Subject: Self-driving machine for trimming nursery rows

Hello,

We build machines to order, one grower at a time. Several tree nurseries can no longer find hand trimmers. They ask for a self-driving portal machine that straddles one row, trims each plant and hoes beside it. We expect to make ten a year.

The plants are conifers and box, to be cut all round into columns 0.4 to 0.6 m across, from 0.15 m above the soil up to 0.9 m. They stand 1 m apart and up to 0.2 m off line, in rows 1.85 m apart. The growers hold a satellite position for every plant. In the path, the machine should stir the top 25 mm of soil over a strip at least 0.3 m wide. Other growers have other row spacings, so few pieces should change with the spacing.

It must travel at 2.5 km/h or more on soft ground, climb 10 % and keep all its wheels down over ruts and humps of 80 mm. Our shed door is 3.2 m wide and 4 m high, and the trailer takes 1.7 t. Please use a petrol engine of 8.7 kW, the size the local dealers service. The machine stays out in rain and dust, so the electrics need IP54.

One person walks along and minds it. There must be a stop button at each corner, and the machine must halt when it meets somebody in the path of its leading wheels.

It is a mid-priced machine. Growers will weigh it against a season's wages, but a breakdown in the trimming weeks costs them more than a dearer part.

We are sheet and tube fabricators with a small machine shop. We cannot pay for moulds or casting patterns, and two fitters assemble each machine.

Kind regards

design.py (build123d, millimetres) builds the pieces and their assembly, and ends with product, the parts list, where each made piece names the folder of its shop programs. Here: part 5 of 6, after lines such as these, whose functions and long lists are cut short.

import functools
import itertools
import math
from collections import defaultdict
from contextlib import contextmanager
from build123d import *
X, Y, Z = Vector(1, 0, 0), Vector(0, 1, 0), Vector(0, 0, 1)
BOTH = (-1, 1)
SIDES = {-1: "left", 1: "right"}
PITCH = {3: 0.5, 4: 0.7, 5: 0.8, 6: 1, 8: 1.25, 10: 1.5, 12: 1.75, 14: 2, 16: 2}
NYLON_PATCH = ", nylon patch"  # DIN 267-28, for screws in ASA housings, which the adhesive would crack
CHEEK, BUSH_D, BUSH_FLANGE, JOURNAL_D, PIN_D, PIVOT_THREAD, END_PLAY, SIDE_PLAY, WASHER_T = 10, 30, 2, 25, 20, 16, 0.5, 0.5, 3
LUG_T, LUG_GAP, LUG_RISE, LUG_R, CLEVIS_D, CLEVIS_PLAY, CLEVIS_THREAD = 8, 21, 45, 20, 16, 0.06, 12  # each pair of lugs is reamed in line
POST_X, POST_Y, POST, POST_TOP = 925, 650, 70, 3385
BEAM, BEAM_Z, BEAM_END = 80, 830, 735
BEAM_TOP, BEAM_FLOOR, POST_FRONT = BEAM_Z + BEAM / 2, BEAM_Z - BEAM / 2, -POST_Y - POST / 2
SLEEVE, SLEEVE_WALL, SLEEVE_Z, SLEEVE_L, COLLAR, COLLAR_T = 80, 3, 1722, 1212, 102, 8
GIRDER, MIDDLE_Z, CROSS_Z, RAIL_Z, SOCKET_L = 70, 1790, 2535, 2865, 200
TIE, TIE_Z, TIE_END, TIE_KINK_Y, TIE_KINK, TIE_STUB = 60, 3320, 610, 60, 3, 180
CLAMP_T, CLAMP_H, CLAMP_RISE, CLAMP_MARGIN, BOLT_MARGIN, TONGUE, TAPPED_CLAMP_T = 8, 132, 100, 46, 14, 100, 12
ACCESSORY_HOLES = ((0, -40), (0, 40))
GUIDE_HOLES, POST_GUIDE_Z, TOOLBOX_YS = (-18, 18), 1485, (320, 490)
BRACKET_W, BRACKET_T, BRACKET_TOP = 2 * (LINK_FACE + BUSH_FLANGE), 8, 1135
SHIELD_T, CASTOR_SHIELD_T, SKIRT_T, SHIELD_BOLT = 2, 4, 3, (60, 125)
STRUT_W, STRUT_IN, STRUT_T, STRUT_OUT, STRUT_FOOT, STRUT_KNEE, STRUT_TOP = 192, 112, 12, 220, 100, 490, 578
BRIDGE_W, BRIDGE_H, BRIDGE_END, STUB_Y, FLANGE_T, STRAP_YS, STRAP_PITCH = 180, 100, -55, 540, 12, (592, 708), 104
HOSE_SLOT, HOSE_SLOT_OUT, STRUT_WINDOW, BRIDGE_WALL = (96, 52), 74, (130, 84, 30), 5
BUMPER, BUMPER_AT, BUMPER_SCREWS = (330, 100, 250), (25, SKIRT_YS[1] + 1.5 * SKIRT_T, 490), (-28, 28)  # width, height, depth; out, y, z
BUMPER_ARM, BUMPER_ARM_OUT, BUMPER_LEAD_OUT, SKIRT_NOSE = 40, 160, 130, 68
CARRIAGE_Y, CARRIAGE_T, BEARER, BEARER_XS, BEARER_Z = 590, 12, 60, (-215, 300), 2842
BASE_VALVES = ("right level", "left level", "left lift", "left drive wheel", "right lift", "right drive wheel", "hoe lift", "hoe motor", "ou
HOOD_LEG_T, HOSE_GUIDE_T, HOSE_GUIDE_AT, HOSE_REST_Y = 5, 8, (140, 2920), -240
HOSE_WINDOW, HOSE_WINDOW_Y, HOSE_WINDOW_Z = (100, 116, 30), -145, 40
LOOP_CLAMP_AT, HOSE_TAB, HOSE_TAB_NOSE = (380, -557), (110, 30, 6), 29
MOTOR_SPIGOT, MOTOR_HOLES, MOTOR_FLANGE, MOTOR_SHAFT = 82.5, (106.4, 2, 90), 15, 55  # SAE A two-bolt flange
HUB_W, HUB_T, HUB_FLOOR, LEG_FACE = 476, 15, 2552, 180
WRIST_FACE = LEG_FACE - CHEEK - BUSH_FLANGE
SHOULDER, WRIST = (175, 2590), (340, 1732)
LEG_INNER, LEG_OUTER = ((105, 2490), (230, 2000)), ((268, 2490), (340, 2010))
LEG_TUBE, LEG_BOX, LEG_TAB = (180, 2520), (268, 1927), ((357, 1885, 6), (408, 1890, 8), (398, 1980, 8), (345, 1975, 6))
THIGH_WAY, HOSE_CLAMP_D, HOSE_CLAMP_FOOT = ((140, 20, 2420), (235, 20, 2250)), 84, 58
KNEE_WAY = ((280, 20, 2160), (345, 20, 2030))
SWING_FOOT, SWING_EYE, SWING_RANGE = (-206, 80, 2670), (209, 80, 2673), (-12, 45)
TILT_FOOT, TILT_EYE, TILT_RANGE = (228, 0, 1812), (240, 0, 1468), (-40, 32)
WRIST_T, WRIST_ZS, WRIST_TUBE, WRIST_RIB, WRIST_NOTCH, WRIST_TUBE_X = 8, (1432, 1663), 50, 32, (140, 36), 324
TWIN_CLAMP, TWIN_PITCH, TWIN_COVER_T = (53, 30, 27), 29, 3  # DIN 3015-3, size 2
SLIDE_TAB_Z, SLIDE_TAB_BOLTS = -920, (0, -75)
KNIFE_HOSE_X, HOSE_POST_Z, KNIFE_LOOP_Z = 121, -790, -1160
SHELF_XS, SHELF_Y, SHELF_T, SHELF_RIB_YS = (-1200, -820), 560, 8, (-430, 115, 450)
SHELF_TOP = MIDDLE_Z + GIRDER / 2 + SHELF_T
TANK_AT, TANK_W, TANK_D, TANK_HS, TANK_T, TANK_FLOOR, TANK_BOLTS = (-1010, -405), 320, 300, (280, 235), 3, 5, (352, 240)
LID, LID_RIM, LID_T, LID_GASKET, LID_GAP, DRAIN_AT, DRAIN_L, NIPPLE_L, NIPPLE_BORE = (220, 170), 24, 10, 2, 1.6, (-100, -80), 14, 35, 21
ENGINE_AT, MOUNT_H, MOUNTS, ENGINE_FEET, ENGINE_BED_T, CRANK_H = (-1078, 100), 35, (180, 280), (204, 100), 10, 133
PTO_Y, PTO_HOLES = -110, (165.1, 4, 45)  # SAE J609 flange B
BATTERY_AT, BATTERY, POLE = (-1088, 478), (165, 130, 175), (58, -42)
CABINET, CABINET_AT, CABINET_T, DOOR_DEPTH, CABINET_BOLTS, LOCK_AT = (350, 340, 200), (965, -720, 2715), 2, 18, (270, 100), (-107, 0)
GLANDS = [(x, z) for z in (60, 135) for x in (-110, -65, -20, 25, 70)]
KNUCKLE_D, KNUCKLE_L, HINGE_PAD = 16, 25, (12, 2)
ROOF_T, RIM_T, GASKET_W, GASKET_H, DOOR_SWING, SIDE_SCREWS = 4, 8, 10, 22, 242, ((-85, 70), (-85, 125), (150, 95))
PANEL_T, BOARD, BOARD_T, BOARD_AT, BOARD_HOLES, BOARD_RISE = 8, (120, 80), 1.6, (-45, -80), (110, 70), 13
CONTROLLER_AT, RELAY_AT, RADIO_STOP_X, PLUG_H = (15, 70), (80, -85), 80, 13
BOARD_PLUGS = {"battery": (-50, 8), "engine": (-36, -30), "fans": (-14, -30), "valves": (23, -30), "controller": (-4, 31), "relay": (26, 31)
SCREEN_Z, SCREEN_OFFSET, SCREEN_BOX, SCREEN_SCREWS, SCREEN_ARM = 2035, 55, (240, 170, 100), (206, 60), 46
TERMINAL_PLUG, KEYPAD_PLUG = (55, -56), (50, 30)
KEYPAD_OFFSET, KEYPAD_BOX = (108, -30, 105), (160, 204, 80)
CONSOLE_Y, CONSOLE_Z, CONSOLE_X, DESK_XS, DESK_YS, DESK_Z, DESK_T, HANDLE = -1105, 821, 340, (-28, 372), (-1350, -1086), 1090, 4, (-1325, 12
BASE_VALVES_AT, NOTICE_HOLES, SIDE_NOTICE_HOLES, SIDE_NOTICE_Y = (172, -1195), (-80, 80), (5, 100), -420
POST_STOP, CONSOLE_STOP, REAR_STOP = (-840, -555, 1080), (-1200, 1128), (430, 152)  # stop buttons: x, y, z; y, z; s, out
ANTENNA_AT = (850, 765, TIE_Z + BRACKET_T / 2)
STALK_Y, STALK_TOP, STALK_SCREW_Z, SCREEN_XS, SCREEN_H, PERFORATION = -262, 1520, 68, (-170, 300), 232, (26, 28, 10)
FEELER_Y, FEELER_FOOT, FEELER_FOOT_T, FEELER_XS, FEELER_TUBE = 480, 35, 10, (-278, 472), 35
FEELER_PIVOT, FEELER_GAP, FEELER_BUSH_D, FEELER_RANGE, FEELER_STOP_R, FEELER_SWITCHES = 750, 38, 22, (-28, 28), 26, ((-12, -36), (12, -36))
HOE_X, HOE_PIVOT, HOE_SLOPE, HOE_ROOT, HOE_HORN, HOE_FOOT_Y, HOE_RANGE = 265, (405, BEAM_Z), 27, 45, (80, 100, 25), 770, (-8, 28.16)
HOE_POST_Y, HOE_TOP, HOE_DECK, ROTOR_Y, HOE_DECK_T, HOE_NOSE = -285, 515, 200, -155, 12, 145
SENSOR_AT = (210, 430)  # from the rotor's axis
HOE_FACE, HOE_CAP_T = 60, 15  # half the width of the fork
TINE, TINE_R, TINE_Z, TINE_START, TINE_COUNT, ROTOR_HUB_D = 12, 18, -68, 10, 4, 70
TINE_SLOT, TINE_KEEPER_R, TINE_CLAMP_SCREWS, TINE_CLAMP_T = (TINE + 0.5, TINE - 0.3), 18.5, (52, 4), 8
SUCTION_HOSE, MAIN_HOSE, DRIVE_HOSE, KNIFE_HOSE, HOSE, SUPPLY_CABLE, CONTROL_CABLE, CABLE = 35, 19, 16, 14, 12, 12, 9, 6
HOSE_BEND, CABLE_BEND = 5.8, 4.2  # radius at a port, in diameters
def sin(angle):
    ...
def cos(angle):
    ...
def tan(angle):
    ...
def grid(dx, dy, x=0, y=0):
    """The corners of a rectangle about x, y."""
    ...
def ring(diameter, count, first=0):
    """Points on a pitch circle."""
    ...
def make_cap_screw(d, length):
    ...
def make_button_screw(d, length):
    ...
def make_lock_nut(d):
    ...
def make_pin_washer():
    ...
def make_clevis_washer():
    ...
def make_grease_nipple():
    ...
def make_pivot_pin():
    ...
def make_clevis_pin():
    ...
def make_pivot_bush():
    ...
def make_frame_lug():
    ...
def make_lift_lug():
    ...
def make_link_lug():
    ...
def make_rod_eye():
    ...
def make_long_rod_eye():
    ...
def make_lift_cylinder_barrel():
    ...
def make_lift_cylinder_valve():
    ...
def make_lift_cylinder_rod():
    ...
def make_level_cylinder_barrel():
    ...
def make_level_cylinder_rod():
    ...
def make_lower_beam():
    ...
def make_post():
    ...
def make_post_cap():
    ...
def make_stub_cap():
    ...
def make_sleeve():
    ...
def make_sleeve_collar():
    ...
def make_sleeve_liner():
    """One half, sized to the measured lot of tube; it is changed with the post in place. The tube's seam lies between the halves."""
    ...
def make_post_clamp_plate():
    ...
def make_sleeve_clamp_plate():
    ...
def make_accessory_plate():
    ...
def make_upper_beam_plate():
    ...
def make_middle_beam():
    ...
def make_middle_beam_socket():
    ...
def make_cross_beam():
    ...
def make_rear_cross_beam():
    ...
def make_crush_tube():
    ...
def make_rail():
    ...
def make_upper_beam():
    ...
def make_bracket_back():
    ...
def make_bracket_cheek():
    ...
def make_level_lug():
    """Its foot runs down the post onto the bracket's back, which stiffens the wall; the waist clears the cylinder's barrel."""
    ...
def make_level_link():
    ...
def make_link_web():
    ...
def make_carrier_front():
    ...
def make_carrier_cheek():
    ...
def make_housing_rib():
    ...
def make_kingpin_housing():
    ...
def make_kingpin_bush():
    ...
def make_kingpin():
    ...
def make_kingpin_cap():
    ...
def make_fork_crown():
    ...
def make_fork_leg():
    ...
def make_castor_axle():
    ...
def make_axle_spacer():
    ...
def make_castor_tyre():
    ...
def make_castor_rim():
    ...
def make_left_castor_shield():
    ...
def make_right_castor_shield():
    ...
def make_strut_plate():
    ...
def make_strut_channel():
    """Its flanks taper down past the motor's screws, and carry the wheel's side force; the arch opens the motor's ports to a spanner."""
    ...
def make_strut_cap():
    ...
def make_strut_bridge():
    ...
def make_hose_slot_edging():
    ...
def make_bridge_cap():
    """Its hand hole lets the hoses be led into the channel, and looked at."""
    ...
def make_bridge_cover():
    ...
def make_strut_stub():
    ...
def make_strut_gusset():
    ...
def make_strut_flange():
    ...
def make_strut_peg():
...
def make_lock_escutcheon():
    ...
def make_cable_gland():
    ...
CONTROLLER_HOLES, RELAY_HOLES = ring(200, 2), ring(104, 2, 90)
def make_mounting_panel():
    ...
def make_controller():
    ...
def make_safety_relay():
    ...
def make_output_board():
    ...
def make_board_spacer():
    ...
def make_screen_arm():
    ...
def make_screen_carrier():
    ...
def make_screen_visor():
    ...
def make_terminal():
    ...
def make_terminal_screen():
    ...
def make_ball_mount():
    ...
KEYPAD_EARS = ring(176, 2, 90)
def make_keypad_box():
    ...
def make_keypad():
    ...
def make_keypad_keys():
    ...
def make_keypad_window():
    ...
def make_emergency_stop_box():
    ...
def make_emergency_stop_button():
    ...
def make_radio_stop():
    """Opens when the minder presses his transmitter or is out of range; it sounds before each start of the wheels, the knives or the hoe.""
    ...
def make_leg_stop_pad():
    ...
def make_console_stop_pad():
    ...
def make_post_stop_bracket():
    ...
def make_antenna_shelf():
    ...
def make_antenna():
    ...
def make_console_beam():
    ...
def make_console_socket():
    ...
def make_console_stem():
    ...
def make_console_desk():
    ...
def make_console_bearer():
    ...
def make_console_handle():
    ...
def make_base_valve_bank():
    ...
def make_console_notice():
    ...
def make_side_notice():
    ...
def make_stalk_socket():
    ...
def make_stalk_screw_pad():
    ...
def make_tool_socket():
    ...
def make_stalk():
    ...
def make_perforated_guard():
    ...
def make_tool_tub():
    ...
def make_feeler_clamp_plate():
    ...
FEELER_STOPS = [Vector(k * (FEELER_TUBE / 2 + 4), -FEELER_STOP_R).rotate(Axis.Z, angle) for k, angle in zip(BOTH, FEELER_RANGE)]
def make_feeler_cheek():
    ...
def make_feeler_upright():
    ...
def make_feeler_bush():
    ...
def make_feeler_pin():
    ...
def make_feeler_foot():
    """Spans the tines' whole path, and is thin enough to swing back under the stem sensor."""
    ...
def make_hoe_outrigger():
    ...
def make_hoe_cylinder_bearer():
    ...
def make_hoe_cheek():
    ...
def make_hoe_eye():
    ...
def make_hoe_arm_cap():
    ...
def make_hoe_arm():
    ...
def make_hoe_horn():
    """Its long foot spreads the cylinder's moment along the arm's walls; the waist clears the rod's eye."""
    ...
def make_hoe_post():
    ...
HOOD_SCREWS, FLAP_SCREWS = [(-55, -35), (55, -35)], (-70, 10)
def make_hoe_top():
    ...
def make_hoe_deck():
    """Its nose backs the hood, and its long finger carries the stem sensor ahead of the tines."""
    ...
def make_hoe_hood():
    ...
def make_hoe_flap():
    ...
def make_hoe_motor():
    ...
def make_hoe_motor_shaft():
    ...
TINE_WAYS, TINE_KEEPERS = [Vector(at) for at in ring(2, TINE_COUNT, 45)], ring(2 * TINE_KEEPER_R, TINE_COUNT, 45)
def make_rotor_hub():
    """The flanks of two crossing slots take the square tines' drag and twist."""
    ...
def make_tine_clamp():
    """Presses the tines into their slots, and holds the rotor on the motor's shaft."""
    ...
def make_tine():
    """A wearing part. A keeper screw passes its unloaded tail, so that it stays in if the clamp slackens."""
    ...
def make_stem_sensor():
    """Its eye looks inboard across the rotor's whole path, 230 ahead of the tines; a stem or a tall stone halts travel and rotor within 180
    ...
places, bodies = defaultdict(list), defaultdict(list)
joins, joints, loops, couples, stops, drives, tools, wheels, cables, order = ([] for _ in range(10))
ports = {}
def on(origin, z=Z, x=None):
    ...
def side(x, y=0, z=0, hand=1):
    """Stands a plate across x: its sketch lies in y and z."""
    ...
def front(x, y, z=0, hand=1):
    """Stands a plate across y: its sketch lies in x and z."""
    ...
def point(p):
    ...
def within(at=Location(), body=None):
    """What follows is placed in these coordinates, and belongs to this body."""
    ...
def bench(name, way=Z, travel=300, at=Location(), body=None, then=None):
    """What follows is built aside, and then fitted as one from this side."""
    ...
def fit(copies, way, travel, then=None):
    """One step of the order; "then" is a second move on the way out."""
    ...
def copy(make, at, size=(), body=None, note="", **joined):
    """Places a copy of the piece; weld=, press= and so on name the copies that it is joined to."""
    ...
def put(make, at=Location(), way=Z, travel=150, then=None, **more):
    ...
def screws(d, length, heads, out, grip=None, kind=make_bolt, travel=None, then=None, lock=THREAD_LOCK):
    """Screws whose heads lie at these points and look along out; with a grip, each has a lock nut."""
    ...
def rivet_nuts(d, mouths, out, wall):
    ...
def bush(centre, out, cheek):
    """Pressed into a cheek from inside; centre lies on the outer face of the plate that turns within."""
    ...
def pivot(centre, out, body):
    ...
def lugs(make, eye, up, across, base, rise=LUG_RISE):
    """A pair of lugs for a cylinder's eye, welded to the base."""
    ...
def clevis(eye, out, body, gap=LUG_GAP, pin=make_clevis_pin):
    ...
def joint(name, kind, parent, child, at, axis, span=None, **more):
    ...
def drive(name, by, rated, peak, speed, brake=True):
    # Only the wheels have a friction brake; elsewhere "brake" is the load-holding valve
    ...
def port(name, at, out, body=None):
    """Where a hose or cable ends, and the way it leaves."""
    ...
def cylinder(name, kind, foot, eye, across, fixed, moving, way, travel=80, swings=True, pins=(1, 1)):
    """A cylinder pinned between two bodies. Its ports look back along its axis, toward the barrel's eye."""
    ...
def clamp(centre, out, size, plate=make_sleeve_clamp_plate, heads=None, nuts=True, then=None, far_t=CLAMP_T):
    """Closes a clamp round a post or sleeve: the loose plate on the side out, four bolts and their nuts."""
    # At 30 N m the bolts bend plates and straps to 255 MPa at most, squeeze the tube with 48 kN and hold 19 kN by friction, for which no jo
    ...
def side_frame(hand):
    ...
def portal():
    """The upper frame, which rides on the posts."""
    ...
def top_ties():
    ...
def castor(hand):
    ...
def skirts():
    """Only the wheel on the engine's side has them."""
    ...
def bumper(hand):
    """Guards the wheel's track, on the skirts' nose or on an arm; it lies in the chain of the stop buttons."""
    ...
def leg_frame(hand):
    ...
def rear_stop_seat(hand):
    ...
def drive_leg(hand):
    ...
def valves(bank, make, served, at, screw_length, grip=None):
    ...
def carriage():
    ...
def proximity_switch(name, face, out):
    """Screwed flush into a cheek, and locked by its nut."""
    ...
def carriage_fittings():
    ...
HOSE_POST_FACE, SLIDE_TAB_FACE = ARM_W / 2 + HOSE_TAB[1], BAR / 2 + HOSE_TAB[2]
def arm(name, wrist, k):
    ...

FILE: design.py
def leg(hand):
    name = SIDES[hand]
    limb, wrist, inside = f"{name} leg", f"{name} wrist", LEG_FACE - CHEEK
    with within(Rot(0, 0, 90 - 90 * hand)):
        with bench("leg", -Z, 200, body=limb):
            ties = [put(make, on((x, inside, z), -Y)) for make, (x, z) in ((make_leg_tube, LEG_TUBE), (make_leg_box, LEG_BOX))]
            for k in BOTH:
                put(make_leg_horn, front(LEG_TUBE[0], SWING_EYE[1] + k * (LUG_GAP + LUG_T) / 2, LEG_TUBE[1]), Y, weld=ties[0])
            lugs(make_tilt_lug, (LEG_BOX[0], *TILT_FOOT[1:]), -Z, Y, ties[1])
            plates = [put(make_leg_plate, front(0, k * (LEG_FACE - CHEEK / 2)), Y * k, weld=ties) for k in BOTH]
            high, low = (Vector(x + 14, 0, z) for x, z in LEG_INNER)
            up = (high - low).normalized()
            for k, plate in zip(BOTH, plates):
                put(make_leg_rib, on(low + up * 20 + Y * k * inside, up.cross(Y * -k), up), Y * -k, 20, weld=plate)
            for way in (THIGH_WAY, KNEE_WAY[::-1]):  # one bar lies outside the bundle, one inside
                top, foot = (Vector(x, 0, z) for x, _, z in way)
                with within(on((top + foot) / 2, (foot - top).cross(Y), foot - top) * Pos(0, 0, HOSE_CLAMP_FOOT)):
                    put(make_hose_bar, Pos(0, 0, LUG_T / 2), X, 60, weld=plates)
                    put(make_hose_clamp, Pos(0, way[0][1]), -Z, 20)
                    screws(8, 16, [(0, way[0][1], LUG_T)], Z)
            for k, plate in zip(BOTH, plates):
                bush((WRIST[0], k * WRIST_FACE, WRIST[1]), Y * k, plate)
            with bench("wrist", -Z, 200, body=wrist):
                plate = put(make_wrist_plate)
                lugs(make_link_lug, TILT_EYE, -X, Y, plate)
                crown = put(make_wrist_tube, on((WRIST_TUBE_X, WRIST_FACE - CHEEK, WRIST_ZS[1] + WRIST_TUBE / 2), -Y), weld=plate)
                stays = [put(make_wrist_stay, Pos(0, 0, z - k * WRIST_T / 2), X, weld=[plate, crown] if k > 0 else plate) for k, z in zip(BOTH, WRIST_ZS)]
                for k in BOTH:
                    put(make_wrist_cheek, front(0, k * (WRIST_FACE - CHEEK / 2)), Y * k, weld=[crown, plate])
                    put(make_wrist_rib, front(WRIST_X + (WRIST_T + WRIST_RIB) / 2, k * (LUG_GAP + LUG_T) / 2, sum(WRIST_ZS) / 2), X, weld=[plate, *stays])
                for k in BOTH:
                    arm(f"{'front' if k * hand < 0 else 'rear'} {name}", wrist, k)
            for k in BOTH:
                pivot((WRIST[0], k * WRIST_FACE, WRIST[1]), Y * k, wrist)
            # Wide open, the legs lie along the row. The wrists tilt against the swing, which keeps the knives upright and, when closed, apart
            joint(f"{name} swing", "hinge", "head", limb, (SHOULDER[0], 0, SHOULDER[1]), -Y, SWING_RANGE, after={"head turn": 90, f"{name} tilt": -SWING_RANGE[0]})
            joint(f"{name} tilt", "hinge", limb, wrist, (WRIST[0], 0, WRIST[1]), -Y, TILT_RANGE, after={"head turn": 90, f"{name} swing": 25})
            drive(f"{name} tilt", cylinder(f"{name} tilt", "tilt", TILT_FOOT, TILT_EYE, -Y, limb, wrist, -X), 900, 1100, 20)
        for k in BOTH:
            pivot((SHOULDER[0], k * LEG_FACE, SHOULDER[1]), Y * k, limb)
        clevis(SWING_EYE, -Y, limb)


def head():
    for hand in BOTH:
        with within(Rot(0, 0, 90 - 90 * hand)):
            name = f"{SIDES[hand]} swing"
            drive(name, cylinder(name, "swing", SWING_FOOT, SWING_EYE, -Y, "head", f"{SIDES[hand]} leg", -Z, 200, pins=(1,)), 1850, 2050, 20)
    for hand in BOTH:
        leg(hand)


# ---------------------------------------------------------------- Assembly: power and controls

def shelf(beam):
    plate = put(make_shelf, Pos(0, 0, SHELF_TOP - SHELF_T / 2), weld=beam)
    put(make_battery_frame, Pos(*BATTERY_AT, SHELF_TOP), weld=plate)
    for y in SHELF_RIB_YS:
        put(make_shelf_rib, front(-POST_X - GIRDER / 2, y, SHELF_TOP - SHELF_T), -Z, weld=[beam, plate])

def power_pack():
    with within(Pos(0, 0, SHELF_TOP), "portal"):
        with within(Pos(*ENGINE_AT)):
            for x, y in grid(*MOUNTS):
                put(make_engine_mount, Pos(x, y))
            screws(10, 20, [(x, y, -SHELF_T) for x, y in grid(*MOUNTS)], -Z)
            put(make_engine_bed, Pos(0, 0, MOUNT_H + ENGINE_BED_T / 2))
            with within(Pos(0, 0, MOUNT_H + ENGINE_BED_T)):
                screws(10, 20, [(x, y, 0) for x, y in grid(*MOUNTS)], Z)
                with bench("engine", Z, 60):
                    fit([copy(make, Location()) for make in (make_engine, make_fuel_tank, make_silencer, make_air_cleaner, make_fan_cowl)], Z, 0)
                    with within(front(0, PTO_Y, CRANK_H)):
                        put(make_pump)
                        screws(10, 25, [(x, y, 10) for x, y in ring(*PTO_HOLES)], Z, kind=make_cap_screw)
                        port("pump suction", (0, -50, 105), -Y)
                        port("pump outlet", (0, 50, 150), Y)
                screws(10, 25, [(x, y, 15) for x, y in grid(*ENGINE_FEET)], Z)
                port("starter", (-84, 85, 80), -X)
                port("engine earth", (-82, 20, 45), -X)
                port("ignition", (0, 80, 250), Z)
        with within(Pos(*TANK_AT, TANK_FLOOR)):
            with bench("tank", Z, 40, then=X * -400):
                floor = put(make_tank_floor, Pos(0, 0, -TANK_FLOOR / 2))
                shell = put(make_tank_shell, weld=floor)
                for k in BOTH:
                    put(make_tank_end, side(k * (TANK_W - TANK_T) / 2), X * k, weld=[shell, floor])
                put(make_suction_nipple, on(SUCTION, Y), Y, weld=shell)
                port("tank suction", Vector(SUCTION) + Y * NIPPLE_L, Y)
                put(make_filter_flange, FILTER_SEAT, weld=shell)
                put(make_drain_boss, on((*DRAIN_AT, -TANK_FLOOR), -Z), -Z, weld=floor)
                put(make_drain_plug, on((*DRAIN_AT, -TANK_FLOOR - DRAIN_L), -Z), -Z)
                with within(FILTER_SEAT * Pos(0, 0, FLANGE_T + LID_GAP)):
                    put(make_lid_gasket, Pos(0, 0, -LID_GAP))
                    put(make_tank_lid)
                    screws(8, 20, [(x, y, LID_T) for x, y in LID_SCREWS], Z)
                    put(make_return_filter, Pos(0, 0, LID_T), travel=200)
                    screws(8, 20, [(x, y, LID_T + 9) for x, y in ring(100, 2)], Z)
                    port("filter", (0, 55, LID_T + 16), Y)
            screws(8, 16, [(x, y, 0) for x, y in grid(*TANK_BOLTS)], Z)
        battery = put(make_battery, Pos(*BATTERY_AT), Z, 20, X * -250)
        put(make_battery_strap, Pos(*BATTERY_AT, BATTERY[2]))
        screws(8, 190, [(x, y, BATTERY[2] + 5) for x, y in battery_bolts()], Z)
        with within(Pos(BATTERY_AT[0], BATTERY_AT[1] + POLE[1], BATTERY[2])):
            put(make_battery_switch, Pos(-POLE[0], 0), travel=30, clamp=battery)
            port("battery plus", (-POLE[0], 0, 30), Z)
            port("battery minus", (POLE[0], 0, 18), Z)


def knuckle(x, y, way, wall):
    pad = put(make_hinge_pad, side((CABINET[0] + HINGE_PAD[1]) / 2, y + way * KNUCKLE_L / 2, CABINET_DEPTH + way * HINGE_PAD[0] / 2), X, weld=wall)
    put(make_hinge_knuckle, on((x, y, CABINET_DEPTH), Y * way), X, weld=pad)


def cabinet():
    w, h, depth = CABINET
    post, hinge_x, hinge_ys = POST_X - CABINET_AT[0], w / 2 + HINGE_PAD[1] + KNUCKLE_D / 2, (-110, 110)
    with bench("cabinet", -Y, 300, front(*CABINET_AT)):
        plate = put(make_cabinet_clamp_plate, Pos(post, 0, -CABINET_GAP - TAPPED_CLAMP_T / 2))
        stub = put(make_cabinet_stub, Pos(post, 0, -CABINET_GAP), weld=plate)
        put(make_cabinet_carrier, weld=stub)
        with within(on((RADIO_STOP_X, 0, -BRACKET_T), -Z)):
            put(make_radio_stop)
            stop_fixings("radio stop")
        with bench("cabinet body"):
            shell = put(make_cabinet_shell)
            for k, make in zip(BOTH, (make_cabinet_floor, make_cabinet_roof)):
                put(make, front(0, k * (h - ROOF_T) / 2), Y * k, weld=shell)
            put(make_cabinet_rim, Pos(0, 0, CABINET_DEPTH), weld=shell)
            for y in hinge_ys:
                knuckle(hinge_x, y, -1, shell)
        screws(6, 10, [(-w / 2, y, z) for y, z in SIDE_SCREWS], -X, kind=make_button_screw, lock="")
        for y, z in SIDE_SCREWS:
            put(make_lock_nut, side(CABINET_T - w / 2, y, z), X, 40, (0, -y / 4, 160), size=(6,))
        for x, z in GLANDS:
            put(make_cable_gland, front(x, -h / 2, z), -Y)
        with bench("panel", Z, 220, Pos(0, 0, CABINET_T)):
            put(make_mounting_panel)
            for x, y in grid(*BOARD_HOLES, *BOARD_AT):
                put(make_board_spacer, Pos(x, y, PANEL_T))
            put(make_output_board, Pos(*BOARD_AT, BOARD_RISE))
            screws(3, 12, [(x, y, BOARD_RISE + BOARD_T) for x, y in grid(*BOARD_HOLES, *BOARD_AT)], Z, kind=make_cap_screw)
            for name, at in BOARD_PLUGS.items():
                port(f"board {name}", Vector(*BOARD_AT, BOARD_RISE + PLUG_H) + at, Z)
            for name, x in {"antenna": -78, "board": -56, "head": -34, "terminal": -12, "keypad": 12}.items():
                port(f"controller {name}", (CONTROLLER_AT[0] + x, CONTROLLER_AT[1] - 65, 42), -Y)
            port("relay right stops", (RELAY_AT[0] - 10, RELAY_AT[1] - 42.5, 58), -Y)
            for name, y in {"left stops": 15, "board": 32}.items():
                port(f"relay {name}", (RELAY_AT[0] - 10, RELAY_AT[1] + y, PANEL_T + 90), Z)
            for make, at, pattern in ((make_controller, CONTROLLER_AT, CONTROLLER_HOLES), (make_safety_relay, RELAY_AT, RELAY_HOLES)):
                with within(Pos(*at, PANEL_T)):
                    put(make)
                    screws(6, 16, [(x, y, 9) for x, y in pattern], Z, kind=make_cap_screw)
        screws(8, 20, [(x, y, CABINET_T + PANEL_T) for x, y in grid(*CABINET_BOLTS)], Z, kind=make_button_screw)
        with bench("door", Z, 60, body="door"):
            door = put(make_cabinet_door, on((0, 0, depth), -Z))
            put(make_lock_boss, Pos(*LOCK_AT, CABINET_DEPTH), -Z, weld=door)
            for y in hinge_ys:
                knuckle(hinge_x, y, 1, door)
            put(make_door_gasket, Pos(0, 0, depth - CABINET_T), -Z, glue=door)
            put(make_lock_escutcheon, Pos(*LOCK_AT, depth), glue=door)
        screws(8, 65, [(hinge_x, y + 25.5, CABINET_DEPTH) for y in hinge_ys], Y, 50.5, make_cap_screw)
        with within(body="door screw"):
            screws(8, 30, [(*LOCK_AT, depth + SHIELD_T)], Z, kind=make_cap_screw, lock="")
        joint("door screw", "screw", "portal", "door screw", (*LOCK_AT, depth), Z, (0, 360 * 25), pitch=PITCH[8], comes_out=True)
        joint("door", "hinge", "portal", "door", (hinge_x, 0, CABINET_DEPTH), Y, (0, DOOR_SWING), after={"door screw": 360 * 25}, holds_by="hand")
    clamp((POST_X, -POST_Y, CABINET_AT[2]), Y, SLEEVE, nuts=False)


def stop_fixings(name):
    screws(6, 16, [(x, y, 9) for x, y in ACCESSORY_HOLES], Z, kind=make_cap_screw)
    port(name, (26, -12, 25), X)
    port(f"{name} onward", (26, 12, 25), X)


def emergency_stop(name, at):
    with within(at):
        fit([copy(make_emergency_stop_box, Location()), copy(make_emergency_stop_button, Pos(0, 0, 50))], Z, 60)
        stop_fixings(name)


def controls():
    face = -POST_Y - SLEEVE / 2 - CLAMP_T
    with within(body="portal"):
        cabinet()
        with bench("screen", -Y, 200, front(POST_X, face + CLAMP_T - TAPPED_CLAMP_T, SCREEN_Z)):
            plate = put(make_screen_clamp_plate, Pos(0, 0, -TAPPED_CLAMP_T / 2))
            stub = put(make_screen_arm, weld=plate)
            with within(Pos(SCREEN_OFFSET, 0, SCREEN_ARM + 6)):
                put(make_screen_carrier, weld=stub)
                put(make_screen_visor)
                fit([copy(make_terminal, Pos(0, 0, SHIELD_T)), copy(make_terminal_screen, Pos(0, 0, SHIELD_T + 81))], Z, 120)
                screws(6, 16, [(x, y, SHIELD_T + 8) for x, y in grid(*SCREEN_SCREWS)], Z, kind=make_cap_screw, travel=120, lock=NYLON_PATCH)
                port("terminal", (*TERMINAL_PLUG, SHIELD_T), -Z)
        clamp((POST_X, -POST_Y, SCREEN_Z), Y, SLEEVE, nuts=False)
        with within(front(POST_X, face, MIDDLE_Z)):
            put(make_ball_mount)
            screws(6, 16, [(x, y, 10) for x, y in ACCESSORY_HOLES], Z, kind=make_cap_screw)
            with within(Pos(KEYPAD_OFFSET)):
                put(make_keypad_box)
                screws(6, 10, [(x, y, CABINET_T) for x, y in ACCESSORY_HOLES], Z, kind=make_button_screw)
                fit([copy(make_keypad, Pos(0, 0, CABINET_T)), copy(make_keypad_keys, Pos(0, -22, CABINET_T + 89)),
                     copy(make_keypad_window, Pos(0, 52, CABINET_T + 89))], Z, 120)
                screws(6, 20, [(x, y, CABINET_T + 8) for x, y in KEYPAD_EARS], Z, CABINET_T + 8, make_cap_screw, 120)
                port("keypad", (*KEYPAD_PLUG, CABINET_T), -Z)
    # One at each corner, facing outward, between 0.8 and 1.2 m above the ground
    for hand in BOTH:
        emergency_stop(f"rear {SIDES[hand]} stop", Pos(hand * POST_X, 0, 0) * rear_stop_seat(hand))
    emergency_stop("front left stop", on(POST_STOP, -X))


def antenna():
    with bench("antenna bracket", Y, 150):
        plate = put(make_post_clamp_plate, side(POST_X + (POST + CLAMP_T) / 2, POST_Y, TIE_Z))
        put(make_antenna_shelf, Pos(0, 0, ANTENNA_AT[2]), Y, weld=plate)
        put(make_antenna, Pos(ANTENNA_AT))
        screws(12, 25, [Vector(ANTENNA_AT) - Z * BRACKET_T], -Z, lock=NYLON_PATCH)
        port("antenna", Vector(ANTENNA_AT) + (0, -27, 10), -Y)


def console_arm(plate):
    beam = put(make_console_beam, on((42, CONSOLE_Y, CONSOLE_Z), X), X, weld=plate)
    put(make_console_socket, Pos(CONSOLE_X, CONSOLE_Y - 5, CONSOLE_Z - 40), X, weld=beam)


def hang_notice(make, at, xs, out, wall):
    with within(at):
        rivet_nuts(6, [Vector(x, 0, 1) - out for x in xs], out, wall)
        put(make, way=out, travel=20)
        screws(6, 16, [Vector(x, 0, 1) + out for x in xs], out, kind=make_button_screw)


def console():
    with within(Pos(POST_X, 0, 0), "right carrier"):
        with bench("console", Z, 160):
            desk = put(make_console_desk)
            stem = put(make_console_stem, Pos(CONSOLE_X, CONSOLE_Y - 5, CONSOLE_Z - 30), -Z, weld=desk)
            put(make_console_bearer, on((CONSOLE_X - 20, CONSOLE_Y - 5, DESK_Z - 20), -X), -Z, weld=[desk, stem])
            handle = put(make_console_handle, on((DESK_XS[0] + DESK_T / 2, *HANDLE), X), weld=desk)
            seat = on((DESK_XS[1] + DESK_T / 2 + BRACKET_T, *CONSOLE_STOP), X, -Z)
            put(make_console_stop_pad, seat * Pos(0, 0, -BRACKET_T / 2), X, weld=desk)
            emergency_stop("front right stop", seat)
            valves("base", make_base_valve_bank, BASE_VALVES, Pos(*BASE_VALVES_AT, DESK_Z + DESK_T), 25, DESK_T + 10)
            hang_notice(make_console_notice, Pos(DESK_XS[0] + DESK_T / 2 + 160, HANDLE[0], HANDLE[1] + 15), NOTICE_HOLES, Z, handle)
        screws(10, 65, [(CONSOLE_X + 25, CONSOLE_Y - 5, CONSOLE_Z + 75)], X, 50)  # a cross pin: its nut is only run up
    with within(body="portal"):
        hang_notice(make_side_notice, Pos(POST_X, SIDE_NOTICE_Y, MIDDLE_Z - SLEEVE / 2 - 3) * Rot(0, 0, -90), SIDE_NOTICE_HOLES, -Z, "Middle beam socket-1")


# ---------------------------------------------------------------- Assembly: low tools

def beam_fittings():
    with within(Pos(-POST_X, STALK_Y, 0)):
        with bench("stalk socket", Z, 60):
            plate = put(make_sleeve_clamp_plate, Pos(0, 0, BEAM_TOP + CLAMP_T / 2))
            holder = put(make_stalk_socket, Pos(0, 0, BEAM_TOP + CLAMP_T), weld=plate)
            put(make_stalk_screw_pad, side(-35, 0, BEAM_TOP + CLAMP_T + STALK_SCREW_Z), -X, weld=holder)
        with bench("tool socket", -Z, 60):
            plate = put(make_sleeve_clamp_plate, Pos(0, 0, BEAM_FLOOR - CLAMP_T / 2))
            put(make_tool_socket, on((-160, 0, BEAM_FLOOR - CLAMP_T - 30), X), -Z, weld=plate)
        clamp((0, 0, BEAM_Z), Z, BEAM, None)
        with bench("perforated guard", Z, 100):
            stalk = put(make_stalk, Pos(1, 0, BEAM_TOP + CLAMP_T))
            put(make_perforated_guard, Pos(0, 0, STALK_TOP) * Rot(0, 0, -90), weld=stalk)
        screws(10, 20, [(-44, 0, BEAM_TOP + CLAMP_T + STALK_SCREW_Z)], -X)
    rivet_nuts(8, [(-POST_X, y, BEAM_TOP) for y in TOOLBOX_YS], Z, "Lower beam-1")
    put(make_tool_tub, Pos(-POST_X - 35, sum(TOOLBOX_YS) / 2, BEAM_TOP))
    screws(8, 20, [(-POST_X, y, BEAM_TOP + 4) for y in TOOLBOX_YS], Z, kind=make_button_screw, travel=200)


def feeler():
    """Hangs by its weight. At 9 degrees either way it uncovers a switch, which halts the travel and lifts the hoe; its foot then has 220 and more left to the stop."""
    inside, outside = FEELER_GAP / 2, FEELER_GAP / 2 + LUG_T
    with within(Pos(POST_X, FEELER_Y, 0)):
        with bench("feeler bracket", -X, 200):
            plate = put(make_feeler_clamp_plate, Pos(0, 0, BEAM_FLOOR - CLAMP_T / 2))
            for k in BOTH:
                put(make_feeler_cheek, side(k * (inside + LUG_T / 2), 0, FEELER_PIVOT), -Z, weld=plate)
            with bench("feeler", -Z, 100, body="feeler"):
                upright = put(make_feeler_upright, on((0, 0, FEELER_FOOT + FEELER_FOOT_T), Z, -X))
                put(make_feeler_foot, Pos(sum(FEELER_XS) / 2, 0, FEELER_FOOT + FEELER_FOOT_T / 2), -Y, weld=upright)
                put(make_feeler_bush, side(0, 0, FEELER_PIVOT), X, press=upright)
            with within(Pos(0, 0, FEELER_PIVOT)):
                clevis((0, 0, 0), -X, "chassis", FEELER_GAP, make_feeler_pin)
                bolts = screws(8, 70, [(-outside, y, z) for y, z, _ in FEELER_STOPS], -X, 2 * outside)
                for k, at in zip(BOTH, FEELER_SWITCHES):
                    proximity_switch(f"{SIDES[k]} feeler switch", Vector(k * inside, *at), X * k)
                joint("feeler", "hinge", "chassis", "feeler", (0, 0, 0), X, FEELER_RANGE, holds_by="load")
        clamp((0, 0, BEAM_Z), Z, BEAM, make_feeler_clamp_plate, then=X * -200)
    stops.extend({"joint": "feeler", "at": end, "between": [upright, bolt]} for end, bolt in zip(FEELER_RANGE, bolts))


HOE_FOOT = (HOE_X, HOE_FOOT_Y, BEAM_Z + 30 + LUG_RISE)


def hoe_outrigger(beam):
    y = HOE_PIVOT[0] + LUG_RISE + 30
    stub = put(make_hoe_outrigger, on((BEAM / 2, y, BEAM_Z), X), X, weld=beam)
    bearer = put(make_hoe_cylinder_bearer, on((HOE_X, y + 30, BEAM_Z), Y), X, weld=stub)
    lugs(make_frame_lug, HOE_FOOT, Z, X, bearer)
    cheeks = [put(make_hoe_cheek, side(HOE_X + k * (HOE_FACE + BUSH_FLANGE + CHEEK / 2), *HOE_PIVOT), -Y, weld=stub) for k in BOTH]
    for k, cheek in zip(BOTH, cheeks):
        bush((HOE_X + k * HOE_FACE, *HOE_PIVOT), X * k, cheek)


def hoe():
    pivot_at, down = Vector(HOE_X, *HOE_PIVOT), Vector(0, -cos(HOE_SLOPE), -sin(HOE_SLOPE))
    up, heads = down.cross(X), TINE_Z - TINE / 2 - TINE_CLAMP_T
    horn = pivot_at + down * HOE_HORN[0] + up * (HOE_HORN[1] + 20)
    with within(Pos(POST_X, 0, 0)):
        with bench("hoe", -Y, 60, body="hoe"):
            boom = put(make_hoe_arm, on(pivot_at + down * HOE_ROOT, down))
            lugs(make_hoe_horn, horn + down * HOE_HORN[2], up, X, boom, HOE_HORN[1])
            cap = put(make_hoe_arm_cap, on(pivot_at + down * (HOE_ROOT - HOE_CAP_T / 2), down), -down, weld=boom)
            for k in BOTH:
                put(make_hoe_eye, on(pivot_at + X * k * (HOE_FACE - CHEEK / 2), X, down), -down, weld=cap)
            post = put(make_hoe_post, Pos(HOE_X, HOE_POST_Y, HOE_DECK), -Y, weld=boom)
            put(make_hoe_top, Pos(HOE_X, HOE_POST_Y, HOE_TOP), weld=post)
            with within(Pos(HOE_X, ROTOR_Y, HOE_DECK)):
                put(make_hoe_deck, way=-Z, weld=post)
                rotor = Rot(0, 0, -15)
                motor = fit([copy(make_hoe_motor, Location()), copy(make_hoe_motor_shaft, rotor, body="hoe rotor")], Z, 70)
                screws(12, 30, [(x, y, MOTOR_FLANGE) for x, y in ring(*MOTOR_HOLES)], Z, kind=make_cap_screw)
                put(make_stem_sensor, Pos(*SENSOR_AT, -HOE_DECK_T), -Z)
                screws(12, 25, [(*SENSOR_AT, 0)], Z, kind=make_cap_screw)
                with within(rotor, "hoe rotor"):
                    with bench("rotor", -Z, 120):
                        put(make_rotor_hub)
                        for out in TINE_WAYS:
                            put(make_tine, on(out * TINE_START + Z * TINE_Z, out.cross(Z), out), -Z)
                        put(make_tine_clamp, Pos(0, 0, TINE_Z - TINE / 2), -Z)
                        screws(8, 20, [(x, y, heads) for x, y in ring(*TINE_CLAMP_SCREWS)], -Z, kind=make_cap_screw)
                        screws(5, 30, [(x, y, heads) for x, y in TINE_KEEPERS], -Z, kind=make_cap_screw)
                    screws(8, 45, [(0, 0, heads)], -Z, kind=make_cap_screw)
                for letter, k in zip("AB", BOTH):
                    port(f"hoe motor {letter}", (-52, k * 16, 50), -X)
                port("stem sensor", Vector(*SENSOR_AT, -35) + Y * 33, Y)
            with within(Pos(HOE_X, HOE_POST_Y, HOE_TOP + 12)):
                put(make_hoe_hood)
                screws(8, 16, [(x, y, 3) for x, y in HOOD_SCREWS], Z, kind=make_button_screw)
                put(make_hoe_flap, side(-80, 0, -6), -X)
                screws(6, 16, [(-85, y, -6) for y in FLAP_SCREWS], -X, kind=make_cap_screw)
        for k in BOTH:
            pivot(pivot_at + X * k * HOE_FACE, X * k, "hoe")
        joint("hoe lift", "hinge", "chassis", "hoe", pivot_at, -X, HOE_RANGE)
        joint("hoe rotor", "hinge", "hoe", "hoe rotor", (HOE_X, ROTOR_Y, HOE_DECK), Z)
        ram = cylinder("hoe lift", "hoe", HOE_FOOT, horn, X, "chassis", "hoe", Z)
        drive("hoe lift", ram, 650, 730, 20)
        stops.append({"joint": "hoe lift", "at": HOE_RANGE[1], "between": ram})
        drive("hoe rotor", motor, 80, 100, 1200, brake=False)


# ---------------------------------------------------------------- Hoses and cables

def via(body, *corners):
    return [(body, point(corner)) for corner in corners]


def bundle(way, pitch=9):
    """Lines strapped together along one way: yields the next free place in the bundle, from its middle outward."""
    runs = [(b - a).normalized() for (_, a), (_, b) in zip(way, way[1:])]
    for k in itertools.count():
        offset, strand = Plane((0, 0, 0), z_dir=runs[0]).x_dir.rotate(Axis((0, 0, 0), runs[0]), 137.5 * k) * (pitch * math.sqrt(k + 0.5)), []
        for (body, corner), before, after in zip(way, runs[:1] + runs, runs + runs[-1:]):
            mitred = (before + after).normalized()
            strand.append((body, corner + offset - before * (offset.dot(mitred) / before.dot(mitred))))
            offset = offset - mitred * (2 * offset.dot(mitred))
        yield strand


def line(d, start, way, end, lead=CABLE_BEND):
    """A hose or cable from port to port, bent as gently as the corners of its way allow; between two bodies a length stays free."""
    (first, a, out), (last, b, back) = ports[start], ports[end]
    way = [(first, a), (first, a + out * lead * d), *way, (last, b + back * lead * d), (last, b)]
    way = [corner for before, corner in zip([None, *way], way) if not before or (corner[1] - before[1]).length > d]
    runs = [q - p for (_, p), (_, q) in zip(way, way[1:])]
    turns = [0, *[tan(u.get_angle(v) / 2) for u, v in zip(runs, runs[1:])], 0]
    radii = [min(400, run.length / (t + u + 1e-6)) for run, t, u in zip(runs, turns, turns[1:])]
    radii = [r if one == other else min(r, max(1.25 * lead * d, 0.4 * r)) for r, (one, _), (other, _) in zip(radii, way, way[1:])]
    through = [[first, a, out]]
    for k, (body, corner) in enumerate(way[1:-1], 1):
        for run, sign in zip(runs[k - 1:], BOTH):
            at = corner + run.normalized() * (sign * turns[k] * min(radii[k - 1:k + 1]))
            if min((at - through[-1][1]).length, (at - b).length) > d:
                through.append([body, at, run.normalized()])
    cables.append({"d": d, "finish": "black rubber", "through": [*through, [last, b, -back]]})


def hose(d, start, way, end):
    line(d, start, way, end, HOSE_BEND)


def strands(*stretches):
    return [corner for stretch in stretches for corner in (stretch if isinstance(stretch, list) else next(stretch))]


def serve(name, *stretches):
    """Two hoses and the encoder's cable, from a valve to its cylinder or motor."""
    for label in "AB":
        hose(HOSE, f"{name} valve {label}", strands(*stretches), f"{name} {label}")
    line(CABLE, f"{name} valve encoder", strands(*stretches), f"{name} encoder")


def gland(number):
    x, z = GLANDS[number - 1]
    with within(front(*CABINET_AT)):
        return via("portal", (x, 75 - CABINET[1] / 2, z), (x, -110 - CABINET[1] / 2, z))

def frame_lines():
    """From the console up the right post, behind the front cross beam, and down the left post; the loops give the lift its slack."""
    console_loop = bundle(via("right carrier", (1075, -985, 1335), (1075, -1020, 800)) + via("chassis", (1075, -750, 800), (1075, -760, 1270), (1190, -520, 1270))
                          + via("portal", (1195, -500, 990), (925, -470, 990), (925, -470, 1530), (925, -470, 1620), (828, -615, 1680), (828, -590, 2080)))
    low_loop = bundle(via("right carrier", (1175, -990, 1320), (1175, -1020, 800)) + via("chassis", (1150, -740, 800), (1005, -560, 900)))
    right_trunk = bundle(via("portal", (820, -565, 2250), (690, -557, 2500)), 9.5)
    middle_trunk = bundle(via("portal", (400, -480, 2450), (50, -540, 2465)), 9.5)
    left_trunk = bundle(via("portal", (-350, -560, 2480), (-650, -560, 2520), (-900, -540, 2490)), 9.5)
    left_drop = bundle(via("portal", (-1075, -550, 2300), (-920, -555, 2180), (-820, -580, 2130)), 8.5)
    left_loop = bundle(via("portal", (-825, -715, 1950), (-560, -730, 1450), (-750, -745, 1330)) + via("chassis", (-840, -700, 1620), (-825, -470, 1620)), 8.5)
    engine_branch = bundle(via("portal", (-1000, -460, 2460), (-1060, -420, 2270)), 12)
    # 880 of hose hang free between the clamp on the cross beam and the carriage's guide, which are 650 apart at most; the hoses bend to R 120 and more over the whole shift
    clamp_at = Vector(*LOOP_CLAMP_AT, CROSS_Z - GIRDER / 2 + HOSE_CLAMP_FOOT)
    guide_at = Vector(HOSE_GUIDE_AT[0], HOSE_WINDOW_Y - CARRIAGE_Y, HOSE_GUIDE_AT[1] + HOSE_WINDOW_Z)
    to_clamp = bundle(via("portal", (820, -565, 2250), (660, -557, clamp_at.Z)), 12)
    carriage_loop = bundle(via("portal", clamp_at + X * 40, clamp_at - X * 20)
                           + via("carriage", (20, -510, 2500), (-55, -645, 2660), (60, -735, 2790), guide_at - Z * 70, guide_at + Z * 125, (140, -530, 3085),
                                 (140, -400, 2955), (140, -200, 2955)), 12.5)
    drops = [bundle(via("portal", (x, -770, 2200), (1030, -715, 2160)), 6) for x in (890, 985)]
    round_post = bundle(via("portal", (1030, -530, 2150), (900, -530, 2150)), 6)

    console_drop = bundle(via("portal", (1130, -740, 1900), (1130, -700, 1120), (1260, -700, 1120)) + via("right carrier", (1260, -1060, 1310)), 8)
    left_post = bundle(via("chassis", (-790, -590, 1150), (-800, -600, 830)), 11)
    beams = {-1: bundle(via("chassis", (-830, -380, 830), (-830, 380, 830), (-830, 590, 1090), (-865, 735, 1050)), 11),
             1: bundle(via("chassis", (995, -330, 880), (995, 350, 915), (1000, 570, 925), (1000, 730, 1050)), 11)}
    to_left = (right_trunk, middle_trunk, left_trunk)

    # Oil: tank, pump, the two valve banks one after the other; both return through the cooler and the filter
    line(SUCTION_HOSE, "tank suction", [], "pump suction", lead=3)
    hose(MAIN_HOSE, "base valve A", strands(console_loop, *to_left, engine_branch, via("portal", (-1078, -160, 2275))), "pump outlet")
    hose(MAIN_HOSE, "outlet valve A", strands(console_loop, to_clamp, carriage_loop, via("carriage", (150, -50, 2950), (222, 60, 3045))), "head valve B")
    hose(MAIN_HOSE, "base valve B", strands(console_loop, to_clamp, carriage_loop, via("carriage", (130, 135, 2915))), "cooler base in")
    line(MAIN_HOSE, "head valve A", via("carriage", (222, 245, 3131)), "cooler head in", lead=3)
    hose(MAIN_HOSE, "filter", via("portal", (-1010, -170, 2370)) + strands(middle_trunk, left_trunk, engine_branch)[-2:0:-1]
         + via("portal", (620, -330, 2440), (620, -557, clamp_at.Z)) + strands(carriage_loop, via("carriage", (70, 135, 2915))), "cooler out")

    # Running gear, lift and hoe
    serve("left level", console_loop, *to_left, left_drop, bundle(next(left_loop)[:3], 7), bundle(via("chassis", (-810, -750, 1540), (-925, -820, 1520))))
    serve("left lift", console_loop, *to_left, left_drop, bundle(via("portal", (-785, -500, 1620), (-925, -350, 1725), (-925, 102, 1725))))
    serve("right level", bundle(via("chassis", (980, -1000, 1250), (940, -900, 1480), (925, -760, 1480))))
    serve("right lift", low_loop, bundle(via("chassis", (950, -440, 915), (925, -290, 960))))
    serve("hoe lift", low_loop, bundle(via("chassis", (1025, -330, 890), (1050, 470, 900), (1160, 600, 1000), (1350, 660, 985), (1350, 850, 950), (1190, 850, 945))))
    hoe_way = bundle(via("chassis", (1020, -330, 835), (1030, 360, 835)) + via("hoe", (1145, 330, 715), (1145, 100, 625)))
    hoe_bow = bundle(via("hoe", (1145, -100, 520), (1020, -60, 470), (1010, -80, 280)))
    for label in "AB":
        hose(HOSE, f"hoe motor valve {label}", strands(low_loop, hoe_way, hoe_bow), f"hoe motor {label}")
    line(CABLE, "hoe motor valve encoder", strands(low_loop, hoe_way, via("hoe", (1180, 60, 560), (1400, 340, 260))), "stem sensor")
    for k, way in zip(BOTH, (via("chassis", (960, 360, 765), (820, 400, 760)), via("chassis", (1040, 410, 714)))):
        line(CABLE, "outlet valve encoder", strands(low_loop, via("chassis", (990, -330, 800 + 4 * k), (990, 300, 786 + 4 * k)), way), f"{SIDES[k]} feeler switch")
    # The drive hoses come down beside the brace, and sweep through the bridge's slot and the plate's window into the channel
    for hand, approach in ((-1, (console_loop, *to_left, left_drop, left_loop, left_post)), (1, (low_loop,))):
        for label, t, down in (("A", -18, 55), ("B", 18, 55), ("encoder", 0, 30)):
            way, wheel, across = strands(*approach, beams[hand]), f"{SIDES[hand]} drive wheel", t / 2 - hand * 18 if t else hand * 6
            with within(Pos(hand * POST_X, 0, 0) * leg_frame(hand)):
                way += via("chassis", (across - hand * 4, STRUT_TOP + 45, HOSE_SLOT_OUT - 33), (t, STRUT_TOP - 85 - down, STRUT_IN + STRUT_T + down))
            (hose if t else line)(DRIVE_HOSE if t else CABLE, f"{wheel} valve {label}", way, f"{wheel} {label}")

    # Electrics
    behind_engine = bundle(via("portal", (-800, -470, 2350), (-790, -450, 1800), (-850, -200, 1725), (-850, 250, 1725), (-925, 330, 1600), (-925, 480, 1600)), 7)
    line(SUPPLY_CABLE, "battery plus", via("portal", (-1240, 400, 2094), (-1240, 260, 1954)), "starter")
    line(SUPPLY_CABLE, "battery minus", via("portal", (-1100, 380, 2100), (-1265, 380, 2090), (-1265, 200, 1919)), "engine earth")
    supply = strands(gland(6), drops[0], round_post, *to_left, behind_engine, via("portal", (-1040, 590, 1720), (-1088, 590, 2090)))
    for pole in ("plus", "minus"):
        line(SUPPLY_CABLE, "board battery", supply, f"battery {pole}")
    line(CONTROL_CABLE, "board engine", strands(gland(7), drops[0], round_post, *to_left, engine_branch, via("portal", (-1140, -100, 2180), (-1150, 180, 2180))), "ignition")
    line(SUPPLY_CABLE, "board fans", strands(gland(8), drops[1], round_post, to_clamp, carriage_loop, via("carriage", (150, 110, 3000))), "cooler fans")
    line(SUPPLY_CABLE, "board valves", strands(gland(9), drops[1], console_drop, via("right carrier", (962, -1100, 1310))), "base valve encoder")
    line(SUPPLY_CABLE, "controller head", strands(gland(2), drops[0], round_post, to_clamp, carriage_loop, via("carriage", (150, 60, 2955), (222, 170, 2960))), "head valve encoder")
    line(CONTROL_CABLE, "controller terminal", strands(gland(3), drops[1]), "terminal")
    line(CONTROL_CABLE, "controller keypad", strands(gland(4), drops[1], via("portal", (1083, -720, 1900))), "keypad")
    line(CONTROL_CABLE, "controller antenna", strands(gland(1), drops[0], via("portal", (1030, -560, 2150), (985, -520, 2810), (985, 250, 2810)),
                                                     via("chassis", (1000, 560, 2990), (1000, 540, 3250), (850, 540, 3250), (850, 620, 3334))), "antenna")
    line(CONTROL_CABLE, "relay right stops", gland(5)[1:] + via("portal", (1125, -687, 2440)), "radio stop")
    line(CONTROL_CABLE, "radio stop onward", strands(via("portal", (1135, -680, 2600), (1030, -690, 2250)), console_drop,
                                                     via("right carrier", (1335, -1100, 1250), (1335, -1100, 1040), (1332, -1212, 1030))), "front right stop")
    line(CONTROL_CABLE, "relay left stops", strands(gland(10)[1:], drops[1], round_post, *to_left, left_drop, left_loop, via("chassis", (-865, -455, 1200), (-865, -455, 1092))), "front left stop")
    for hand, start in ((-1, via("chassis", (-865, -470, 1068))), (1, via("right carrier", (1332, -1188, 1000), (1332, -1040, 1000), (1175, -1020, 1000)) + next(low_loop)[1:])):
        way = start + next(beams[hand])
        with within(Pos(hand * POST_X, 0, 0) * leg_frame(hand)):
            way += via("chassis", (hand * -70, STRUT_TOP + 40, 40), (hand * 135, STRUT_TOP + 45, 40), (hand * 129, REAR_STOP[0] + hand * 12, 70))
        line(CABLE, f"front {SIDES[hand]} stop onward", way, f"rear {SIDES[hand]} stop")
        x = hand * (POST_X + BUMPER_LEAD_OUT)
        line(CABLE, f"rear {SIDES[hand]} stop onward", via("chassis", (x - hand * 25, 1120, 745), (x, 1150, 660), (x, 1220, 515), (x, 1380, 515), (x, 1450, 605),
                                                           (x, BUMPER_AT[1] + 10, 605)), f"{SIDES[hand]} bumper")
    with within(front(*CABINET_AT)):
        line(CABLE, "board controller", [], "controller board")
        line(CABLE, "board relay", via("portal", (-21, -64, 125)), "relay board")


def knife_loops(wrist, slide, k):
    """The ways of a knife's two hoses. Between the arm's clamp and the slide's they hang in a U of R 74, which rolls down by half the stroke."""
    ways, fixed_y, moving_y = [], -k * (HOSE_POST_FACE + TWIN_CLAMP[2] / 2), k * (SLIDE_TAB_FACE + TWIN_CLAMP[2] / 2)
    for j in BOTH:
        x, down_x, crown = KNIFE_HOSE_X + j * TWIN_PITCH / 2, KNIFE_HOSE_X + 42 + j * 8, SLIDE_TAB_Z + 90
        ways.append(via(wrist, (x, fixed_y, -120), (x, fixed_y, HOSE_POST_Z), (x, fixed_y, KNIFE_LOOP_Z))
                    + via(slide, (x, moving_y, KNIFE_LOOP_Z), (x, moving_y, crown), (down_x, -k * 85, crown), (down_x, -k * 75, KNIFE_LOOP_Z + 30)))
    return ways


def head_lines():
    """From swivel couplings on the carriage's valves, loose through the neck, to a clamp in each leg: 800 and more of hose share the head's turn."""
    line(CABLE, "latch switch", via("carriage", (49, 420, 3020), (-48, 300, 3040), (-48, 170, 3040)), "left knives valve encoder")
    serve("turn", via("carriage", (105, 100, 2975)))
    serve("side shift", bundle(via("carriage", (-138, 260, 3075), (-135, 470, 3050), (-140, 480, 2400)) + via("portal", (-560, 570, 2400), (-560, 570, 2560), (-550, 655, 2665))))
    for hand in BOTH:
        name = SIDES[hand]
        with within(Rot(0, 0, 90 - 90 * hand)):
            neck = bundle(via("carriage", (31, 0, 2965), (31, 0, 2870)) + via("head", (31, 0, 2540)), 7.5)
            thigh = bundle(via(f"{name} leg", THIGH_WAY[0], (Vector(THIGH_WAY[0]) + THIGH_WAY[1]) / 2, THIGH_WAY[1]), 10)
            knee = bundle(via(f"{name} leg", *KNEE_WAY, (378, 0, 1870)), 8)
            serve(f"{name} swing", neck, bundle(via("head", (-20, 85, 2450), (-135, 80, 2540))))
            serve(f"{name} tilt", neck, thigh, bundle(via(f"{name} leg", (200, 0, 2020), (185, 0, 1900)), 6))
            knives = []
            for k in BOTH:
                arm_name = f"{'front' if k * hand < 0 else 'rear'} {name}"
                with within(arm_frame(k)):
                    bow = bundle(via(f"{name} wrist", (230, -k * 40, 180), (200, -k * 20, 50)), 8)
                    serve(f"{arm_name} slide", neck, thigh, knee, bow, bundle(via(f"{name} wrist", (160, 4, -50), (157, 10, -200)), 6))
                    knives.append((f"{arm_name} knife", bow, knife_loops(f"{name} wrist", f"{arm_name} slide", k)))
        # A leg's two knife motors lie in series; their check valves pass the oil by the trailing one, whichever way the valve sends it
        for label, (motor, bow, ways) in zip("AB", knives):
            hose(KNIFE_HOSE, f"{name} knives valve {label}", strands(neck, thigh, knee, bow, ways[1]), f"{motor} {label}")
        hose(KNIFE_HOSE, f"{knives[0][0]} B", knives[0][2][0][::-1] + knives[1][2][0], f"{knives[1][0]} A")


def lay_out():
    for hand in BOTH:
        side_frame(hand)
    portal()
    for hand in BOTH:
        drive_leg(hand)
        castor(hand)
    skirts()
    for hand in BOTH:
        bumper(hand)
    carriage()
    carriage_fittings()
    top_ties()
    head()
    power_pack()
    controls()
    console()
    beam_fittings()
    feeler()
    hoe()
    frame_lines()
    head_lines()


def pair(name, value):
    return {f"{hand} {name}": value for hand in SIDES.values()}


def all_arms(name, value):
    return {f"{end} {key}": value for end in ("front", "rear") for key in pair(name, value)}


if __name__ == "__main__":
    lay_out()
    assembly = Compound(children=[
        *[at * make_lower_beam() for at in places["Lower beam"]],  # Lower beam
        *[at * make_post() for at in places["Post"]],  # Post
        *[at * make_frame_lug() for at in places["Frame lug"]],  # Frame lug
        *[at * make_post_stop_bracket() for at in places["Post stop bracket"]],  # Post stop bracket
        *[at * make_bracket_back() for at in places["Bracket back"]],  # Bracket back
        *[at * make_bracket_cheek() for at in places["Bracket cheek"]],  # Bracket cheek
        *[at * make_level_lug() for at in places["Level lug"]],  # Level lug
        *[at * make_pivot_bush() for at in places["Pivot bush"]],  # Pivot bush
        *[at * make_sleeve() for at in places["Sleeve"]],  # Sleeve
        *[at * make_sleeve_collar() for at in places["Sleeve collar"]],  # Sleeve collar
        *[at * make_sleeve_liner() for at in places["Sleeve liner"]],  # Sleeve liner
        *[at * make_post_cap() for at in places["Post cap"]],  # Post cap
        *[at * make_lift_lug() for at in places["Lift lug"]],  # Lift lug
        *[at * make_hoe_outrigger() for at in places["Hoe outrigger"]],  # Hoe outrigger
        *[at * make_hoe_cylinder_bearer() for at in places["Hoe cylinder bearer"]],  # Hoe cylinder bearer
        *[at * make_hoe_cheek() for at in places["Hoe cheek"]],  # Hoe cheek
        *[at * make_cross_beam() for at in places["Cross beam"]],  # Cross beam
        *[at * make_sleeve_clamp_plate() for at in places["Sleeve clamp plate"]],  # Sleeve clamp plate
        *[at * make_hose_tab() for at in places["Hose tab"]],  # Hose tab
        *[at * make_hose_clamp() for at in places["Hose clamp"]],  # Hose clamp
        *[at * make_rear_cross_beam() for at in places["Rear cross beam"]],  # Rear cross beam
        *[at * make_crush_tube() for at in places["Crush tube"]],  # Crush tube
        *[at * make_middle_beam() for at in places["Middle beam"]],  # Middle beam
        *[at * make_shelf() for at in places["Shelf"]],  # Shelf
        *[at * make_battery_frame() for at in places["Battery frame"]],  # Battery frame
        *[at * make_shelf_rib() for at in places["Shelf rib"]],  # Shelf rib
        *[at * make_accessory_plate() for at in places["Accessory plate"]],  # Accessory plate
        *[at * make_middle_beam_socket() for at in places["Middle beam socket"]],  # Middle beam socket
        *[at * make_rail() for at in places["Rail"]],  # Rail
        *[at * make_latch_catch() for at in places["Latch catch"]],  # Latch catch
        *[at * make_upper_beam() for at in places["Upper beam"]],  # Upper beam
        *[at * make_upper_beam_plate() for at in places["Upper beam plate"]],  # Upper beam plate
        *[at * make_lift_cylinder_barrel() for at in places["Lift cylinder barrel"]],  # Lift cylinder barrel
        *[at * make_lift_cylinder_rod() for at in places["Lift cylinder rod"]],  # Lift cylinder rod
        *[at * make_lift_cylinder_valve() for at in places["Lift cylinder valve"]],  # Lift cylinder valve
        *[at * make_long_rod_eye() for at in places["Long rod eye"]],  # Long rod eye
        *[at * make_clevis_pin() for at in places["Clevis pin"]],  # Clevis pin
        *[at * make_clevis_washer() for at in places["Clevis washer"]],  # Clevis washer
        *[at * make_strut_plate() for at in places["Strut plate"]],  # Strut plate
        *[at * make_strut_channel() for at in places["Strut channel"]],  # Strut channel
        *[at * make_strut_cap() for at in places["Strut cap"]],  # Strut cap
        *[at * make_strut_bridge() for at in places["Strut bridge"]],  # Strut bridge
        *[at * make_bridge_cap() for at in places["Bridge cap"]],  # Bridge cap
        *[at * make_skirt_tab() for at in places["Skirt tab"]],  # Skirt tab
        *[at * make_leg_stop_pad() for at in places["Leg stop pad"]],  # Leg stop pad
        *[at * make_strut_stub() for at in places["Strut stub"]],  # Strut stub
        *[at * make_strut_gusset() for at in places["Strut gusset"]],  # Strut gusset
        *[at * make_strut_flange() for at in places["Strut flange"]],  # Strut flange
        *[at * make_strut_peg() for at in places["Strut peg"]],  # Strut peg
        *[at * make_strut_brace() for at in places["Strut brace"]],  # Strut brace
        *[at * make_post_clamp_plate() for at in places["Post clamp plate"]],  # Post clamp plate
        *[at * make_stub_cap() for at in places["Stub cap"]],  # Stub cap
        *[at * make_beam_strap() for at in places["Beam strap"]],  # Beam strap
        *[at * make_hose_slot_edging() for at in places["Hose slot edging"]],  # Hose slot edging
        *[at * make_bridge_cover() for at in places["Bridge cover"]],  # Bridge cover
        *[at * make_wheel_motor() for at in places["Wheel motor"]],  # Wheel motor
        *[at * make_wheel_motor_shaft() for at in places["Wheel motor shaft"]],  # Wheel motor shaft
        *[at * make_wheel_hub() for at in places["Wheel hub"]],  # Wheel hub
        *[at * make_hub_nut() for at in places["Hub nut"]],  # Hub nut
        *[at * make_drive_rim() for at in places["Drive rim"]],  # Drive rim
        *[at * make_drive_tyre() for at in places["Drive tyre"]],  # Drive tyre
        *[at * make_link_web() for at in places["Link web"]],  # Link web
        *[at * make_link_lug() for at in places["Link lug"]],  # Link lug
        *[at * make_level_link() for at in places["Level link"]],  # Level link
        *[at * make_level_cylinder_barrel() for at in places["Level cylinder barrel"]],  # Level cylinder barrel
        *[at * make_level_cylinder_rod() for at in places["Level cylinder rod"]],  # Level cylinder rod
        *[at * make_rod_eye() for at in places["Rod eye"]],  # Rod eye
        *[at * make_carrier_front() for at in places["Carrier front"]],  # Carrier front
        *[at * make_carrier_cheek() for at in places["Carrier cheek"]],  # Carrier cheek
        *[at * make_housing_rib() for at in places["Housing rib"]],  # Housing rib
        *[at * make_kingpin_housing() for at in places["Kingpin housing"]],  # Kingpin housing
        *[at * make_kingpin_bush() for at in places["Kingpin bush"]],  # Kingpin bush
        *[at * make_grease_nipple() for at in places["Grease nipple"]],  # Grease nipple
        *[at * make_pivot_pin() for at in places["Pivot pin"]],  # Pivot pin
        *[at * make_pin_washer() for at in places["Pin washer"]],  # Pin washer
        *[at * make_fork_crown() for at in places["Fork crown"]],  # Fork crown
        *[at * make_kingpin() for at in places["Kingpin"]],  # Kingpin
        *[at * make_fork_leg() for at in places["Fork leg"]],  # Fork leg
        *[at * make_castor_rim() for at in places["Castor rim"]],  # Castor rim
        *[at * make_castor_tyre() for at in places["Castor tyre"]],  # Castor tyre
        *[at * make_castor_axle() for at in places["Castor axle"]],  # Castor axle
        *[at * make_axle_spacer() for at in places["Axle spacer"]],  # Axle spacer
        *[at * make_left_castor_shield() for at in places["Left castor shield"]],  # Left castor shield
        *[at * make_right_castor_shield() for at in places["Right castor shield"]],  # Right castor shield
        *[at * make_kingpin_cap() for at in places["Kingpin cap"]],  # Kingpin cap
        *[at * make_bumper_arm() for at in places["Bumper arm"]],  # Bumper arm
        *[at * make_bumper_plate() for at in places["Bumper plate"]],  # Bumper plate
        *[at * make_console_beam() for at in places["Console beam"]],  # Console beam
        *[at * make_console_socket() for at in places["Console socket"]],  # Console socket
        *[at * make_outer_skirt() for at in places["Outer skirt"]],  # Outer skirt
        *[at * make_inner_skirt() for at in places["Inner skirt"]],  # Inner skirt
        *[at * make_safety_bumper() for at in places["Safety bumper"]],  # Safety bumper
        *[at * make_deck() for at in places["Deck"]],  # Deck
        *[at * make_gear_guard() for at in places["Gear guard"]],  # Gear guard
        *[at * make_turn_stop() for at in places["Turn stop"]],  # Turn stop
        *[at * make_carriage_bearer() for at in places["Carriage bearer"]],  # Carriage bearer
        *[at * make_carriage_plate() for at in places["Carriage plate"]],  # Carriage plate
        *[at * make_hood_bar() for at in places["Hood bar"]],  # Hood bar
        *[at * make_hood_bar_ferrule() for at in places["Hood bar ferrule"]],  # Hood bar ferrule
